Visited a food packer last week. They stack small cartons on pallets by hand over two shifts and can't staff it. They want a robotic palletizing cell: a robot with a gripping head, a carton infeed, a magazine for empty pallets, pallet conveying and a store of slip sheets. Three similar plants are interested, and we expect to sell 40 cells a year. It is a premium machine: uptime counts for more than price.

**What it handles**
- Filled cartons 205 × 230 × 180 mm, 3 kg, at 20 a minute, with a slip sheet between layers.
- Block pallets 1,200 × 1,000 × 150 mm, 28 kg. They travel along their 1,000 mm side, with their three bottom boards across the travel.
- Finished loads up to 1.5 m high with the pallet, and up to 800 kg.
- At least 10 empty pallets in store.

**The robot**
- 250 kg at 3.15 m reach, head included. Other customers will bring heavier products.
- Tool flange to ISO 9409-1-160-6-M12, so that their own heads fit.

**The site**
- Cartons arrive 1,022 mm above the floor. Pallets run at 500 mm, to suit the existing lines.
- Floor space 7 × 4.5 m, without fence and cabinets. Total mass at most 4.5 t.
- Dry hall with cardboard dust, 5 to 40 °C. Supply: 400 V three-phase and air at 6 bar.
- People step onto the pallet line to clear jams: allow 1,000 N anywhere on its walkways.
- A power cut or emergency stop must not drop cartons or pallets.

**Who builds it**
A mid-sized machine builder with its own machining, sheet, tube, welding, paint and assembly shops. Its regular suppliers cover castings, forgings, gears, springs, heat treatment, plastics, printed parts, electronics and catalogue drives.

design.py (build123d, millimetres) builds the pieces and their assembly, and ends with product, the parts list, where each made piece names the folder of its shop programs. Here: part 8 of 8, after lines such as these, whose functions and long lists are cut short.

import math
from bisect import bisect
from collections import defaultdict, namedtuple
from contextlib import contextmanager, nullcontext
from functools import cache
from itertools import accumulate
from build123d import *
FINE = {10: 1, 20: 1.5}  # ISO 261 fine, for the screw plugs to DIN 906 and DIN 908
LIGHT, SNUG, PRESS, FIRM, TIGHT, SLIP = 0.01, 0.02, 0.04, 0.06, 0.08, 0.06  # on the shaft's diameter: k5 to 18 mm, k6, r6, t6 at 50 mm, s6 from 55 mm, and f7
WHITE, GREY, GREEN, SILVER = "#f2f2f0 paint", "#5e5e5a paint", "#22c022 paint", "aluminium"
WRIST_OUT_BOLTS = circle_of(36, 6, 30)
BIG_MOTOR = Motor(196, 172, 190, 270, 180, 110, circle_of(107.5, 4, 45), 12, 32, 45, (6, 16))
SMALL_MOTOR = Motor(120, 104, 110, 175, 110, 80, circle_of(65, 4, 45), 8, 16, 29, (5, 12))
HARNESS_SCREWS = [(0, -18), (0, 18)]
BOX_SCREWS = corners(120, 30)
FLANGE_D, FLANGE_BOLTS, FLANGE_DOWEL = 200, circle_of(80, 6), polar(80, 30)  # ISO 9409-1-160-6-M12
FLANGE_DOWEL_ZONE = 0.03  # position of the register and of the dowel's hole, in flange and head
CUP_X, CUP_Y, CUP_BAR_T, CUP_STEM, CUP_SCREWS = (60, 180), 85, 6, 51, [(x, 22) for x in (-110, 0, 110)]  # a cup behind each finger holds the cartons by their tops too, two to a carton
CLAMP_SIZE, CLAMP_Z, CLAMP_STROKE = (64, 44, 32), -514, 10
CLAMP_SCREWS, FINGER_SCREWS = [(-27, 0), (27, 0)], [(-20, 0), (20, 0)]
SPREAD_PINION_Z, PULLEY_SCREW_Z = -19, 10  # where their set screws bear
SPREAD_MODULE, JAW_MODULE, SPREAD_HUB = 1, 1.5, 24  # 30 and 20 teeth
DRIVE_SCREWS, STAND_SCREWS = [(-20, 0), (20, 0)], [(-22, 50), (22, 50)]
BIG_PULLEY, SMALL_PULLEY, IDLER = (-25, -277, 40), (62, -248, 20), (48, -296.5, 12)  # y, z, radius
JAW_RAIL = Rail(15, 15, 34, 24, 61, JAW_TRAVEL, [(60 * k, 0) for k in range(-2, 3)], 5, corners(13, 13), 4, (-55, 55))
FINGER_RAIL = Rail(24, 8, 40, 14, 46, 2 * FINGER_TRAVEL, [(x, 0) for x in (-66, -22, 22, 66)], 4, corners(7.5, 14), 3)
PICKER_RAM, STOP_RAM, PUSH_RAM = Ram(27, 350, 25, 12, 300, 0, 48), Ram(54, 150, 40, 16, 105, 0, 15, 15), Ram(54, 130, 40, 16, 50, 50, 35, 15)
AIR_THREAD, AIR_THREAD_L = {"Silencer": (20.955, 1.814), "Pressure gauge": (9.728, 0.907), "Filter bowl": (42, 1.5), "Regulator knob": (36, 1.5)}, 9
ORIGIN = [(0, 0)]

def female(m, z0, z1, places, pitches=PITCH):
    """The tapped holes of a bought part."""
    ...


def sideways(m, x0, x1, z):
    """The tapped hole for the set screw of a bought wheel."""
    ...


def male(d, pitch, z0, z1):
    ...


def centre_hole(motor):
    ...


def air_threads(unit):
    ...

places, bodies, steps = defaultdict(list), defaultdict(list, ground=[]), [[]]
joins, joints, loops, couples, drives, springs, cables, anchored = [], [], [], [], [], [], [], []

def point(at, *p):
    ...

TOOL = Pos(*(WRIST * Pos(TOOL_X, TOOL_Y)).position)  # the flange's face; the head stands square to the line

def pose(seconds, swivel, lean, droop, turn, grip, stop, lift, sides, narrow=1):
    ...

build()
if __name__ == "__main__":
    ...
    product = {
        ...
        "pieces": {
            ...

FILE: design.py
            "Oil plug": {"bought": "screw plug DIN 908 M20 x 1.5 with seal", "finish": WHITE, "grams": 60, "threads": male(20, FINE[20], 0, -10)},
            "Bolt M24x130": {"bought": "ISO4017 M24x130", "finish": "zinc steel"},
            "Big motor stator": {"bought": "AC servomotor 400 V 5.5 kW, 30 N m standstill, 75 N m peak, 3000 rpm, with 24 V brake and resolver", "finish": "copper", "grams": 11000},
            "Big motor frame": {"bought": "AC servomotor 400 V 5.5 kW, 30 N m standstill, 75 N m peak, 3000 rpm, with 24 V brake and resolver", "finish": WHITE, "grams": 7000},
            "Big motor brake": {"bought": "AC servomotor 400 V 5.5 kW, 30 N m standstill, 75 N m peak, 3000 rpm, with 24 V brake and resolver", "finish": "blackened steel", "grams": 3500},
            "Big motor resolver": {"bought": "AC servomotor 400 V 5.5 kW, 30 N m standstill, 75 N m peak, 3000 rpm, with 24 V brake and resolver", "finish": "brass", "grams": 300},
            "Big motor cap": {"bought": "AC servomotor 400 V 5.5 kW, 30 N m standstill, 75 N m peak, 3000 rpm, with 24 V brake and resolver", "finish": WHITE, "grams": 900},
            "Big motor bearing": {"bought": "AC servomotor 400 V 5.5 kW, 30 N m standstill, 75 N m peak, 3000 rpm, with 24 V brake and resolver", "finish": "chrome", "grams": 290},
            "Big motor rotor": {"bought": "AC servomotor 400 V 5.5 kW, 30 N m standstill, 75 N m peak, 3000 rpm, with 24 V brake and resolver", "finish": "steel", "grams": 6500, "threads": centre_hole(BIG_MOTOR)},
            "O-ring 184x3": {"bought": "ORING 184x3", "finish": "black rubber"},
            "Power bush": {"bought": "rubber cable bush 18 x 12", "finish": "black rubber", "grams": 2},
            "Signal bush": {"bought": "rubber cable bush 18 x 6", "finish": "black rubber", "grams": 2},
            "Screw M12x35": {"bought": "ISO4762 M12x35 12.9", "finish": WHITE},
            "Bumper": {"bought": "polyurethane bumper 50 x 24 with M10 stud", "finish": "black rubber", "grams": 80, "threads": male(10, 1.5, 0, -16)},
            "Frame plug": {"folder": "frame_plug", "material": "rubber NBR", "finish": "black rubber"},
            "Connector panel": {"folder": "connector_panel", "material": "mild steel S235", "finish": "#b9a878 zinc steel"},
            "User panel": {"folder": "user_panel", "material": "mild steel S235", "finish": "#b9a878 zinc steel"},
            "Power plug": {"bought": "heavy-duty connector, 24 poles 500 V 35 A, keyed", "finish": "black plastic", "grams": 520},
            "Screw M4x12": {"bought": "ISO4762 M4x12", "finish": "zinc steel"},
            "Air coupling": {"bought": "bulkhead air coupling M16, 10 bar", "finish": "nickel", "grams": 70, "threads": male(16, 2, 0, -22)},
            "Nut M16": {"bought": "ISO4032 M16", "finish": "zinc steel"},
            "Signal plug": {"bought": "round connector, 12 poles, keyed", "finish": "nickel", "grams": 110, "threads": male(16, 2, 0, -22)},
            "Brake button": {"bought": "panel push button M16, 24 V 3 A", "finish": "black plastic", "grams": 20, "threads": male(16, 2, 0, -22)},
            "Board grommet": {"bought": "rubber cable bush 32 x 24", "finish": "black rubber", "grams": 12},
            "Board lid": {"folder": "board_lid", "material": "mild steel S235", "finish": WHITE},
            "Standoff": {"bought": "STANDOFF M3x8", "finish": "zinc steel"},
            "Measurement board": {"folder": "measurement_board", "material": "FR4", "finish": "green plastic"},
            "Screw M4x10": {"bought": "ISO4762 M4x10", "finish": WHITE},
            "Lower arm": {"folder": "lower_arm", "material": "ductile iron", "finish": WHITE},
            "Long harness clamp": {"bought": "rubber-lined clamp for five cables, on a 130 stand-off", "finish": "black plastic", "grams": 160, "threads": female(10, 0, 20, HARNESS_SCREWS)},
            "Screw M10x40": {"bought": "ISO4762 M10x40", "finish": WHITE},
            "Taper outer race": {"bought": "taper roller bearing 32014, 70 x 110 x 25", "finish": "steel", "grams": 320},
            "Taper inner race": {"bought": "taper roller bearing 32014, 70 x 110 x 25", "finish": "steel", "grams": 520},
            "Crank": {"folder": "crank", "material": "ductile iron", "finish": WHITE},
            "Crank outer race": {"bought": "roller bearing NNF 5014 sealed, 70 x 110 x 54", "finish": "steel", "grams": 850},
            "Crank inner race": {"bought": "roller bearing NNF 5014 sealed, 70 x 110 x 54", "finish": "steel", "grams": 1000},
            "Journal washer": {"folder": "journal_washer", "material": "mild steel S235", "finish": "zinc steel"},
            "Arm input gear": {"bought": "cycloidal reducer RV-500N class with input gear, 189:1, 4900 N m", "finish": "blackened steel", "grams": 300},
            "Arm pin ring": {"bought": "cycloidal reducer RV-500N class with input gear, 189:1, 4900 N m", "finish": "steel", "grams": 14000},
            "Arm carrier": {"bought": "cycloidal reducer RV-500N class with input gear, 189:1, 4900 N m", "finish": "steel", "grams": 24000},
            "Arm oil seal": {"bought": "cycloidal reducer RV-500N class with input gear, 189:1, 4900 N m", "finish": "black rubber", "grams": 120},
            "Arm main bearing": {"bought": "cycloidal reducer RV-500N class with input gear, 189:1, 4900 N m", "finish": "chrome", "grams": 1400},
            "Arm disc": {"bought": "cycloidal reducer RV-500N class with input gear, 189:1, 4900 N m", "finish": "steel", "grams": 5200},
            "Arm crankshaft": {"bought": "cycloidal reducer RV-500N class with input gear, 189:1, 4900 N m", "finish": "blackened steel", "grams": 1500},
            "O-ring 322x4": {"bought": "ORING 322x4", "finish": "black rubber"},
            "O-ring 188x3": {"bought": "ORING 188x3", "finish": "black rubber"},
            "O-ring 242x3": {"bought": "ORING 242x3", "finish": "black rubber"},
            "Screw M16x120": {"bought": "ISO4762 M16x120 12.9", "finish": "blackened steel"},
            "Cover ring": {"bought": "ORING 380x4", "finish": "black rubber"},
            "Gearbox cover": {"folder": "gearbox_cover", "material": "cast iron", "finish": WHITE},
            "Screw M10x30": {"bought": "ISO4762 M10x30", "finish": WHITE},
            "Drain plug": {"bought": "magnetic drain plug DIN 908 M20 x 1.5 with seal", "finish": "blackened steel", "grams": 65, "threads": male(20, FINE[20], 0, -10)},
            "Upper arm": {"folder": "upper_arm", "material": "ductile iron", "finish": WHITE},
            "Short harness clamp": {"bought": "rubber-lined clamp for five cables, on a 54 stand-off", "finish": "black plastic", "grams": 100, "threads": female(10, 0, 20, HARNESS_SCREWS)},
            "Wrist spacer": {"folder": "wrist_spacer", "material": "steel C45", "finish": "steel"},
            "Elbow spacer": {"folder": "elbow_spacer", "material": "steel C45", "finish": "steel"},
            "Grease nipple": {"bought": "grease nipple DIN 71412 A M6", "finish": "zinc steel", "grams": 3, "threads": male(6, 1, 0, -6)},
            "Elbow seal": {"bought": "shaft seal 80 x 110 x 7 NBR", "finish": "black rubber", "grams": 50},
            "Large outer race": {"bought": "roller bearing NNF 5010 sealed, 50 x 80 x 40", "finish": "steel", "grams": 350},
            "Large inner race": {"bought": "roller bearing NNF 5010 sealed, 50 x 80 x 40", "finish": "steel", "grams": 400},
            "Pivot seal": {"bought": "shaft seal 60 x 80 x 7 NBR", "finish": "black rubber", "grams": 25},
            "Elbow shaft": {"folder": "elbow_shaft", "material": "alloy steel 42CrMo4", "finish": "steel"},
            "Elbow sleeve": {"folder": "elbow_sleeve", "material": "steel C45", "finish": "steel"},
            "Drive rod": {"folder": "drive_rod", "material": "ductile iron", "finish": WHITE},
            "Rod pin": {"folder": "rod_pin", "material": "alloy steel 42CrMo4", "finish": "steel"},
            "Pin sleeve": {"folder": "pin_sleeve", "material": "steel C45", "finish": WHITE},
            "Box plate": {"folder": "box_plate", "material": "mild steel S235", "finish": "light grey paint"},
            "Junction box": {"bought": "steel junction box 300 x 195 x 110 IP66 with lock and terminals", "finish": "#c8cbc8 paint", "grams": 3200, "threads": female(5, 0, 10, BOX_SCREWS)},
            "Screw M5x12": {"bought": "ISO4762 M5x12", "finish": "zinc steel"},
            "Screw M8x20": {"bought": "ISO4762 M8x20", "finish": "zinc steel"},
            "Wrist housing": {"folder": "wrist_housing", "material": "ductile iron", "finish": WHITE},
            "Wrist motor flange": {"folder": "wrist_motor_flange", "material": "aluminium 6061-T6", "finish": WHITE},
            "Wrist input gear": {"bought": "cycloidal reducer RV-80E class with input gear, 101:1, 784 N m", "finish": "blackened steel", "grams": 50},
            "Wrist pin ring": {"bought": "cycloidal reducer RV-80E class with input gear, 101:1, 784 N m", "finish": WHITE, "grams": 3800},
            "Wrist carrier": {"bought": "cycloidal reducer RV-80E class with input gear, 101:1, 784 N m", "finish": "steel", "grams": 4200, "threads": female(12, 0, 20, WRIST_OUT_BOLTS) + female(10, 0, 8, ORIGIN, FINE)},
            "Wrist oil seal": {"bought": "cycloidal reducer RV-80E class with input gear, 101:1, 784 N m", "finish": "black rubber", "grams": 30},
            "Wrist main bearing": {"bought": "cycloidal reducer RV-80E class with input gear, 101:1, 784 N m", "finish": "chrome", "grams": 220},
            "Wrist disc": {"bought": "cycloidal reducer RV-80E class with input gear, 101:1, 784 N m", "finish": "steel", "grams": 900},
            "Wrist crankshaft": {"bought": "cycloidal reducer RV-80E class with input gear, 101:1, 784 N m", "finish": "blackened steel", "grams": 250},
            "O-ring 165x3": {"bought": "ORING 165x3", "finish": "black rubber"},
            "Screw M8x40": {"bought": "ISO4762 M8x40 12.9", "finish": "blackened steel"},
            "Tool flange": {"folder": "tool_flange", "material": "steel C45", "finish": "steel"},
            "Small motor stator": {"bought": "AC servomotor 400 V 1.8 kW, 9 N m standstill, 22 N m peak, 4100 rpm, with 24 V brake and resolver", "finish": "copper", "grams": 2700},
            "Small motor frame": {"bought": "AC servomotor 400 V 1.8 kW, 9 N m standstill, 22 N m peak, 4100 rpm, with 24 V brake and resolver", "finish": WHITE, "grams": 1700},
            "Small motor brake": {"bought": "AC servomotor 400 V 1.8 kW, 9 N m standstill, 22 N m peak, 4100 rpm, with 24 V brake and resolver", "finish": "blackened steel", "grams": 850},
            "Small motor resolver": {"bought": "AC servomotor 400 V 1.8 kW, 9 N m standstill, 22 N m peak, 4100 rpm, with 24 V brake and resolver", "finish": "brass", "grams": 120},
            "Small motor cap": {"bought": "AC servomotor 400 V 1.8 kW, 9 N m standstill, 22 N m peak, 4100 rpm, with 24 V brake and resolver", "finish": WHITE, "grams": 300},
            "Small motor bearing": {"bought": "AC servomotor 400 V 1.8 kW, 9 N m standstill, 22 N m peak, 4100 rpm, with 24 V brake and resolver", "finish": "chrome", "grams": 70},
            "Small motor rotor": {"bought": "AC servomotor 400 V 1.8 kW, 9 N m standstill, 22 N m peak, 4100 rpm, with 24 V brake and resolver", "finish": "steel", "grams": 1500, "threads": centre_hole(SMALL_MOTOR)},
            "O-ring 112x2": {"bought": "ORING 112x2", "finish": "black rubber"},
            "Wrist panel": {"folder": "wrist_panel", "material": "mild steel S235", "finish": "#c9c0a0 zinc steel"},
            "User plug": {"bought": "heavy-duty connector, 12 poles 32 A and Ethernet, keyed", "finish": "grey paint", "grams": 300},
            "Wrist pin": {"folder": "wrist_pin", "material": "alloy steel 42CrMo4", "finish": WHITE},
            "Lower level tube": {"folder": "lower_level_tube", "material": "structural steel S355", "finish": WHITE},
            "Rod eye": {"folder": "rod_eye", "material": "cast steel", "finish": WHITE},
            "Small outer race": {"bought": "roller bearing NNF 5006 sealed, 30 x 55 x 34", "finish": "steel", "grams": 150},
            "Small inner race": {"bought": "roller bearing NNF 5006 sealed, 30 x 55 x 34", "finish": "steel", "grams": 170},
            "Link stud": {"folder": "link_stud", "material": "alloy steel 42CrMo4", "finish": "steel"},
            "Small end washer": {"folder": "small_end_washer", "material": "steel C45", "finish": "blackened steel"},
            "Countersunk screw M10x25": {"bought": "ISO10642 M10x25", "finish": "zinc steel"},
            "Small pivot cover": {"folder": "small_pivot_cover", "material": "aluminium 6061-T6", "finish": WHITE},
            "Upper level tube": {"folder": "upper_level_tube", "material": "structural steel S355", "finish": WHITE},
            "Elbow link": {"folder": "elbow_link", "material": "ductile iron", "finish": WHITE},
            "Large end washer": {"folder": "large_end_washer", "material": "steel C45", "finish": "blackened steel"},
            "Countersunk screw M12x30": {"bought": "ISO10642 M12x30", "finish": "zinc steel"},
            "Large pivot cover": {"folder": "large_pivot_cover", "material": "aluminium 6061-T6", "finish": WHITE},
            "Balancer end": {"folder": "balancer_end", "material": "structural steel S355", "finish": WHITE},
            "Rod bush": {"folder": "rod_bush", "material": "phosphor bronze", "finish": "bronze"},
            "Rod wiper": {"bought": "rod wiper 70 x 80 x 7 polyurethane, metal cased", "finish": "black rubber", "grams": 25},
            "Piston rod": {"folder": "piston_rod", "material": "steel C45", "finish": "blackened steel"},
            "Inner spring": {"folder": "inner_spring", "material": "spring steel", "finish": "blackened steel"},
            "Core spring": {"folder": "core_spring", "material": "spring steel", "finish": "blackened steel"},
            "Outer spring": {"folder": "outer_spring", "material": "spring steel", "finish": "blackened steel"},
            "Piston": {"folder": "piston", "material": "steel C45", "finish": "steel"},
            "Piston band": {"folder": "piston_band", "material": "phosphor bronze", "finish": "bronze"},
            "Screw M20x50": {"bought": "ISO4762 M20x50", "finish": "zinc steel"},
            "Balancer barrel": {"folder": "balancer_barrel", "material": "structural steel S355", "finish": WHITE},
            "Balancer head": {"folder": "balancer_head", "material": "structural steel S355", "finish": WHITE},
            "Balancer lug": {"folder": "balancer_lug", "material": "structural steel S355", "finish": WHITE},
            "Jack plug": {"bought": "ISO4026 M12x12", "finish": WHITE},
            "Rod stud": {"bought": "ROD M20x76", "finish": "steel"},
            "Rod end": {"folder": "rod_end", "material": "structural steel S355", "finish": WHITE},
            "Balancer eye": {"folder": "balancer_eye", "material": "structural steel S355", "finish": WHITE},
            "Balancer stud": {"folder": "balancer_stud", "material": "alloy steel 42CrMo4", "finish": "steel"},
            "Head frame": {"folder": "head_frame", "material": "aluminium 6061-T6", "finish": SILVER},
            "Head neck": {"folder": "head_neck", "material": "aluminium 6061-T6", "finish": SILVER},
            "Dowel": {"bought": "ISO2338 10x24", "finish": "steel"},
            "Tray floor": {"folder": "tray_floor", "material": "aluminium 5052-H32", "finish": "black paint"},
            "Tray rim": {"folder": "tray_rim", "material": "aluminium 5052-H32", "finish": "#2c2c30 paint"},
            "Top plate": {"folder": "top_plate", "material": "aluminium 6061-T6", "finish": SILVER},
            "Web plate": {"folder": "web_plate", "material": "aluminium 6061-T6", "finish": SILVER},
            "Cross web": {"folder": "cross_web", "material": "aluminium 6061-T6", "finish": SILVER},
            "Link master": {"bought": "IO-Link master, 8 ports, with Ethernet switch, 24 V", "finish": "black plastic", "grams": 600},
            "Regulator bank": {"bought": "manifold of three miniature pressure regulators, 1 to 6 bar", "finish": "black plastic", "grams": 560},
            "Drive distributor": {"bought": "drive distributor 48 V 25 A with bus switch, six hybrid sockets each fused at 10 A", "finish": "black plastic", "grams": 750},
            "Bolt M12x60": {"bought": "ISO4017 M12x60", "finish": "zinc steel"},
            "Gear plate": {"folder": "gear_plate", "material": "aluminium 6061-T6", "finish": SILVER},
            "Pulley bearing outer": {"bought": "double-row ball bearing 3001, 12 x 28 x 12", "finish": "steel", "grams": 25},
            "Pulley bearing inner": {"bought": "double-row ball bearing 3001, 12 x 28 x 12", "finish": "steel", "grams": 20},
            "Pulley shaft": {"folder": "pulley_shaft", "material": "steel C45", "finish": "steel"},
            "Jaw pinion": {"bought": "spur gear module 1.5, 20 teeth, 16 wide, hardened, bore 16 with flat", "finish": "blackened steel", "grams": 70},
            "Pinion bracket": {"folder": "pinion_bracket", "material": "aluminium 6061-T6", "finish": SILVER},
            "Screw M6x55": {"bought": "ISO4762 M6x55", "finish": "zinc steel"},
            "Drive gearhead": {"bought": "integrated servo drive 48 V 200 W with encoder, bus, spring-applied brake 1.3 N m and planetary gearbox 16:1, 9 N m", "finish": "black plastic", "grams": 800, "threads": female(5, 0, 12, DRIVE_SCREWS)},
            "Drive motor": {"bought": "integrated servo drive 48 V 200 W with encoder, bus, spring-applied brake 1.3 N m and planetary gearbox 16:1, 9 N m", "finish": "#a8a8aa paint", "grams": 1400},
            "Drive electronics": {"bought": "integrated servo drive 48 V 200 W with encoder, bus, spring-applied brake 1.3 N m and planetary gearbox 16:1, 9 N m", "finish": "black plastic", "grams": 500},
            "Drive output": {"bought": "integrated servo drive 48 V 200 W with encoder, bus, spring-applied brake 1.3 N m and planetary gearbox 16:1, 9 N m", "finish": "steel", "grams": 160},
            "Screw M5x25": {"bought": "ISO4762 M5x25", "finish": "zinc steel"},
            "Small pulley": {"bought": "timing pulley HTD 5M-15, 25 teeth", "finish": SILVER, "grams": 60, "threads": sideways(4, SMALL_PULLEY[2], 4, PULLEY_SCREW_Z)},
            "Set screw": {"bought": "ISO4026 M4x8", "finish": "blackened steel"},
            "Large pulley": {"bought": "timing pulley HTD 5M-15, 50 teeth", "finish": SILVER, "grams": 190, "threads": sideways(4, BIG_PULLEY[2], 4.8, PULLEY_SCREW_Z)},
            "Timing belt": {"bought": "timing belt HTD 5M-15", "finish": "black rubber", "grams": 25},
            "Belt roller": {"bought": "tension roller 24 on an eccentric M6 stud", "finish": "steel", "grams": 60, "threads": male(6, 1, 0, -12)},
            "Rack guide": {"folder": "rack_guide", "material": "acetal (POM)", "finish": "white plastic"},
            "Belt guard": {"folder": "belt_guard", "material": "stainless steel 304", "finish": "stainless"},
            "Guard window": {"folder": "guard_window", "material": "acrylic", "finish": "clear"},
            "Screw M3x8": {"bought": "ISO4762 M3x8", "finish": "zinc steel"},
            "Nut M3": {"bought": "ISO4032 M3", "finish": "zinc steel"},
            "Jaw rail": {"bought": "profile rail 15 x 313, tapped from below, with two carriages and end stops", "finish": "steel", "grams": 450, "threads": female(JAW_RAIL.m, 0, round(0.75 * JAW_RAIL.height), JAW_RAIL.holes)},
            "Jaw carriage": {"bought": "profile rail 15 x 313, tapped from below, with two carriages and end stops", "finish": "steel", "grams": 150, "threads": female(JAW_RAIL.car_m, JAW_RAIL.car_h, JAW_RAIL.car_h - 1.75 * JAW_RAIL.car_m, JAW_RAIL.car_holes)},
            "Hanger block": {"folder": "hanger_block", "material": "aluminium 6061-T6", "finish": SILVER},
            "Jaw hanger": {"folder": "jaw_hanger", "material": "aluminium 6061-T6", "finish": "#e4e4e4 paint"},
            "Small dowel": {"bought": "ISO2338 6x20", "finish": "steel"},
            "Screw M4x25": {"bought": "ISO4762 M4x25", "finish": "zinc steel"},
            "Frame post": {"folder": "frame_post", "material": "aluminium 6061-T6", "finish": SILVER},
            "Picker frame": {"folder": "picker_frame", "material": "aluminium 6061-T6", "finish": SILVER},
            "Picker cylinder": {"bought": "double-acting air cylinder 25 x 300 with hollow rod, vacuum port, push-in tees and end switch 24 V, 6 bar", "finish": SILVER, "grams": 480, "threads": male(20, 2.5, 0, 14)},
            "Picker rod": {"bought": "double-acting air cylinder 25 x 300 with hollow rod, vacuum port, push-in tees and end switch 24 V, 6 bar", "finish": "chrome", "grams": 230, "threads": male(10, 1.5, PICKER_RAM.reach, PICKER_RAM.reach + 10)},
            "Picker switch": {"bought": "double-acting air cylinder 25 x 300 with hollow rod, vacuum port, push-in tees and end switch 24 V, 6 bar", "finish": "black plastic", "grams": 10},
            "Suction cup": {"bought": "bellows suction cup 30 with M10 fitting", "finish": "red rubber", "grams": 25, "threads": female(10, 0, 11, ORIGIN)},
            "Jaw beam": {"folder": "jaw_beam", "material": "aluminium 6061-T6", "finish": SILVER},
            "Rack post": {"folder": "rack_post", "material": "aluminium 6061-T6", "finish": SILVER},
            "Countersunk screw M8x35": {"bought": "ISO10642 M8x35", "finish": "zinc steel"},
            "Cup bar": {"folder": "cup_bar", "material": "aluminium 6061-T6", "finish": SILVER},
            "Cup stem": {"bought": "vacuum stem M12 to M10 with flow valve and push-in tee for 6 hose", "finish": "nickel", "grams": 60, "threads": male(10, 1.5, 0, -10) + male(12, 1.75, CUP_STEM, CUP_STEM + CUP_BAR_T)},
            "Finger rail": {"bought": "wide miniature profile rail 12 with carriage and end stops", "finish": "steel", "grams": 220, "threads": female(FINGER_RAIL.m, 0, round(0.75 * FINGER_RAIL.height), FINGER_RAIL.holes)},
            "Finger carriage": {"bought": "wide miniature profile rail 12 with carriage and end stops", "finish": "steel", "grams": 75, "threads": female(FINGER_RAIL.car_m, FINGER_RAIL.car_h, FINGER_RAIL.car_h - 1.75 * FINGER_RAIL.car_m, FINGER_RAIL.car_holes)},
            "Screw M4x20": {"bought": "ISO4762 M4x20", "finish": "zinc steel"},
            "Finger slide": {"folder": "finger_slide", "material": "aluminium 6061-T6", "finish": SILVER},
            "Countersunk screw M3x12": {"bought": "ISO10642 M3x12", "finish": "zinc steel"},
            "Finger rack": {"bought": "rack module 1, 12 x 130, hardened, with tapped holes", "finish": "blackened steel", "grams": 130, "threads": female(3, 0, 12, [(-40, 0), (40, 0)])},
            "Screw M3x16": {"bought": "ISO4762 M3x16", "finish": "zinc steel"},
            "Drive stand": {"folder": "drive_stand", "material": "aluminium 6061-T6", "finish": SILVER},
            "Screw M5x16": {"bought": "ISO4762 M5x16", "finish": "zinc steel"},
            "Finger pinion": {"bought": "spur gear module 1, 30 teeth, 12 wide, hardened, with hub, bore 10 with flat", "finish": "blackened steel", "grams": 95, "threads": sideways(4, SPREAD_HUB / 2, 4, SPREAD_PINION_Z)},
            "Finger spacer": {"folder": "finger_spacer", "material": "aluminium 6061-T6", "finish": SILVER},
            "Clamp cylinder": {"bought": "air cylinder with ball-guided table, twin piston 16 x 10, spring return, 6 bar", "finish": "#9a9a9c paint", "grams": 210},
            "Clamp plunger": {"bought": "air cylinder with ball-guided table, twin piston 16 x 10, spring return, 6 bar", "finish": "steel", "grams": 90, "threads": [{"male": False, "d": 5, "pitch": 0.8, "from": [x, CLAMP_SIZE[1] / 2 + 9, -CLAMP_SIZE[2] / 2], "to": [x, CLAMP_SIZE[1] / 2 + 1, -CLAMP_SIZE[2] / 2]} for x, _ in FINGER_SCREWS]},
            "Screw M5x65": {"bought": "ISO4762 M5x65", "finish": "zinc steel"},
            "Finger": {"folder": "finger", "material": "aluminium 6061-T6", "finish": "#262626 paint"},
            "Screw M5x40": {"bought": "ISO4762 M5x40", "finish": "zinc steel"},
            "Jaw rack": {"bought": "rack module 1.5, 15 x 330, hardened, with fixing holes", "finish": "blackened steel", "grams": 540},
            "Air receiver": {"bought": "air receiver 8 l, 11 bar, with safety and non-return valves", "finish": WHITE, "grams": 5200},
            "Dump valve": {"bought": "two-channel safety dump valve 24 V, PL e", "finish": "#c4c6c4 paint", "grams": 1300, "threads": air_threads("Dump valve")},
            "Valve solenoids": {"bought": "two-channel safety dump valve 24 V, PL e", "finish": "black plastic", "grams": 350},
            "Air unit": {"bought": "air preparation unit: shut-off valve, filter regulator, branch, 6 bar", "finish": "#b8babc paint", "grams": 1700, "threads": air_threads("Air unit")},
            "Filter bowl": {"bought": "air preparation unit: shut-off valve, filter regulator, branch, 6 bar", "finish": "#dcdee0 paint", "grams": 250, "threads": male(*AIR_THREAD["Filter bowl"], 0, -AIR_THREAD_L)},
            "Regulator knob": {"bought": "air preparation unit: shut-off valve, filter regulator, branch, 6 bar", "finish": "black plastic", "grams": 130, "threads": male(*AIR_THREAD["Regulator knob"], 0, -AIR_THREAD_L)},
            "Silencer": {"bought": "high-flow silencer G1/2", "finish": "#55585a steel", "grams": 130, "threads": male(*AIR_THREAD["Silencer"], 0, -AIR_THREAD_L)},
            "Pressure gauge": {"bought": "pressure gauge 50, 0 to 10 bar, rear G1/8", "finish": "chrome", "grams": 100, "threads": male(*AIR_THREAD["Pressure gauge"], 0, -AIR_THREAD_L)},
            "Pallet": {"bought": "block pallet 1200 x 1000", "finish": "#7cc0e4 paint", "grams": 28000, "prop": True, "material": "pine"},
            "Carton": {"bought": "filled carton 205 x 230 x 180", "finish": "#f0eeea paper", "grams": 3000, "prop": True, "material": "card"},
        },
        # With 250 kg on the flange, head included, the parallelograms leave axis 3 at most 4.7 kNm to hold, and the balancer leaves axis 2 at most 4.3 kNm.
        # Motor and gearing give 4.8 kNm at rest (30 N m x 189 x 0.85) and 12 kNm at peak; the controller sets speed and acceleration by the load. This head and its cartons are half of the rated payload.
        "bodies": dict(bodies), "joins": joins, "joints": joints, "loops": loops, "couples": couples, "drives": drives, "springs": springs,
        # Supply, all fused in the controller's and the cell's cabinets, which are left out with the guard fence and its stop buttons; cables that end on the floor lead there:
        # 400 V three-phase, 25 A: the controller's four inverters. Motors 1 to 3 (5.5 kW, 35 A peak) and 4 (1.8 kW, 10 A peak) each have a shielded cable from the power plug.
        # 24 V, 4 A, brakes: two cores of each motor cable; the four buttons on the base release them. The emergency stop opens both contactors of the drives and the brakes' supply.
        # 24 V, 0.3 A, measurement board: the round signal plug, with its RS-422 link; one cable from the board to each of the four resolvers.
        # 48 V, 25 A, head: user plug, junction box, wrist plug and cable tray to the drive distributor; from it a hybrid cable, fused at 10 A, to each of the six servo drives, which have their own drivers, encoders and brakes.
        # 24 V, 4 A and Ethernet, head: the same way to the link master, which serves the valve terminal, the distributor's bus and, on two ports, the four pickers' top switches.
        # 400 V, 2.5 A each: three conveyor motors, three infeed motors and the lift's jack, each on its own cable from an inverter with overload protection and a brake output; the stop motor's cable carries its brake and encoder too, and the jack's its brake.
        # 24 V, 2 A: the line's seven eyes on the post's lower field distributor, the ten end switches of sides, stops and pusher on its upper one, and the infeed's two eyes on its own; the dump valve, the pedestal's distributor, the infeed's valve terminal and the jack's encoder with its limit switches each on its own cable.
        # The lift rises only when both sides report their end of stroke, a pallet leaves only when both stops report down, and the head comes down only when all pickers report up.
        # Protective earth: a core of each 400 V cable, and 16 mm2 from the connector panel to the pedestal's floor plate.
        # Air, 6 bar: air unit, then dump valve, which the emergency stop vents. It feeds the infeed's valve terminal and, through a non-return valve, the receiver.
        # Without power the head keeps its grip: the receiver feeds the fingers and cups through valves that stay as set, and the brakes hold the jaws (1.3 N m at the motor against the fingers' 0.4).
        # Of the arm's two hoses, one takes the receiver's air to the head's valves and one brings their exhaust down. Double-acting cylinders have two hoses, from the two outlets of one valve, and the pickers a third for their vacuum.
        # The fingers go back by springs, on one hose and one valve each, and each row of cups has its own ejector. On each side of the head three regulators set the pressure of fingers, pickers and ejectors.
        "cables": cables,
        "order": steps[0],
        "tools": [{"on": "Tool flange-1", "at": point(TOOL), "payload_kg": 250}],
        "stands": False, "mounted": anchored,
        # The head's dowel holes go through the first piece of each pair, and are reamed on into the second at assembly
        "tolerances": {"together": [["Jaw hanger", "Hanger block"], ["Jaw hanger", "Jaw beam"], ["Top plate", "Head neck"], ["Pinion bracket", "Gear plate"]],
                       **{piece: {"datums": [[FLANGE_D / 2 - 5, 0, 0], [0, d / 2, 4]], "features": [{"at": at, "position": FLANGE_DOWEL_ZONE} for at in ([0, d / 2, 4], [*FLANGE_DOWEL, z])]}
                          for piece, d, z in (("Tool flange", 100, 6), ("Head neck", 100 - SLIP, -6))}},
        "show": [pose(0.7, 0, -20, -14, 0, 0, 0, 0, 105), pose(1.1, -35.5, -50.5, -5, 125.5, 0, 63, 145, 105), pose(0.5, -35.5, -40.7, 11, 125.5, 0, 63, 145, 0),
                 pose(0.3, -35.5, -40.7, 11, 125.5, 1, 63, 145, 0), pose(0.5, -35.5, -50.5, -5, 125.5, 1, 63, 230, 0), pose(1.2, 4.7, -37.6, 5.7, -4.7, 1, 0, 230, 0),
                 pose(0.6, 4.7, -18, 29.2, -4.7, 1, 0, 230, 0), pose(0.3, 4.7, -18, 29.2, -4.7, 0, 0, 230, 0), pose(0.5, 4.7, -37.6, 5.7, -4.7, 0, 0, 110, 0), pose(0.7, 0, 0, 0, 0, 0, 0, 0, 0, 0)],
        "spec": {"grams": 3905000, "volts": 400},
    }
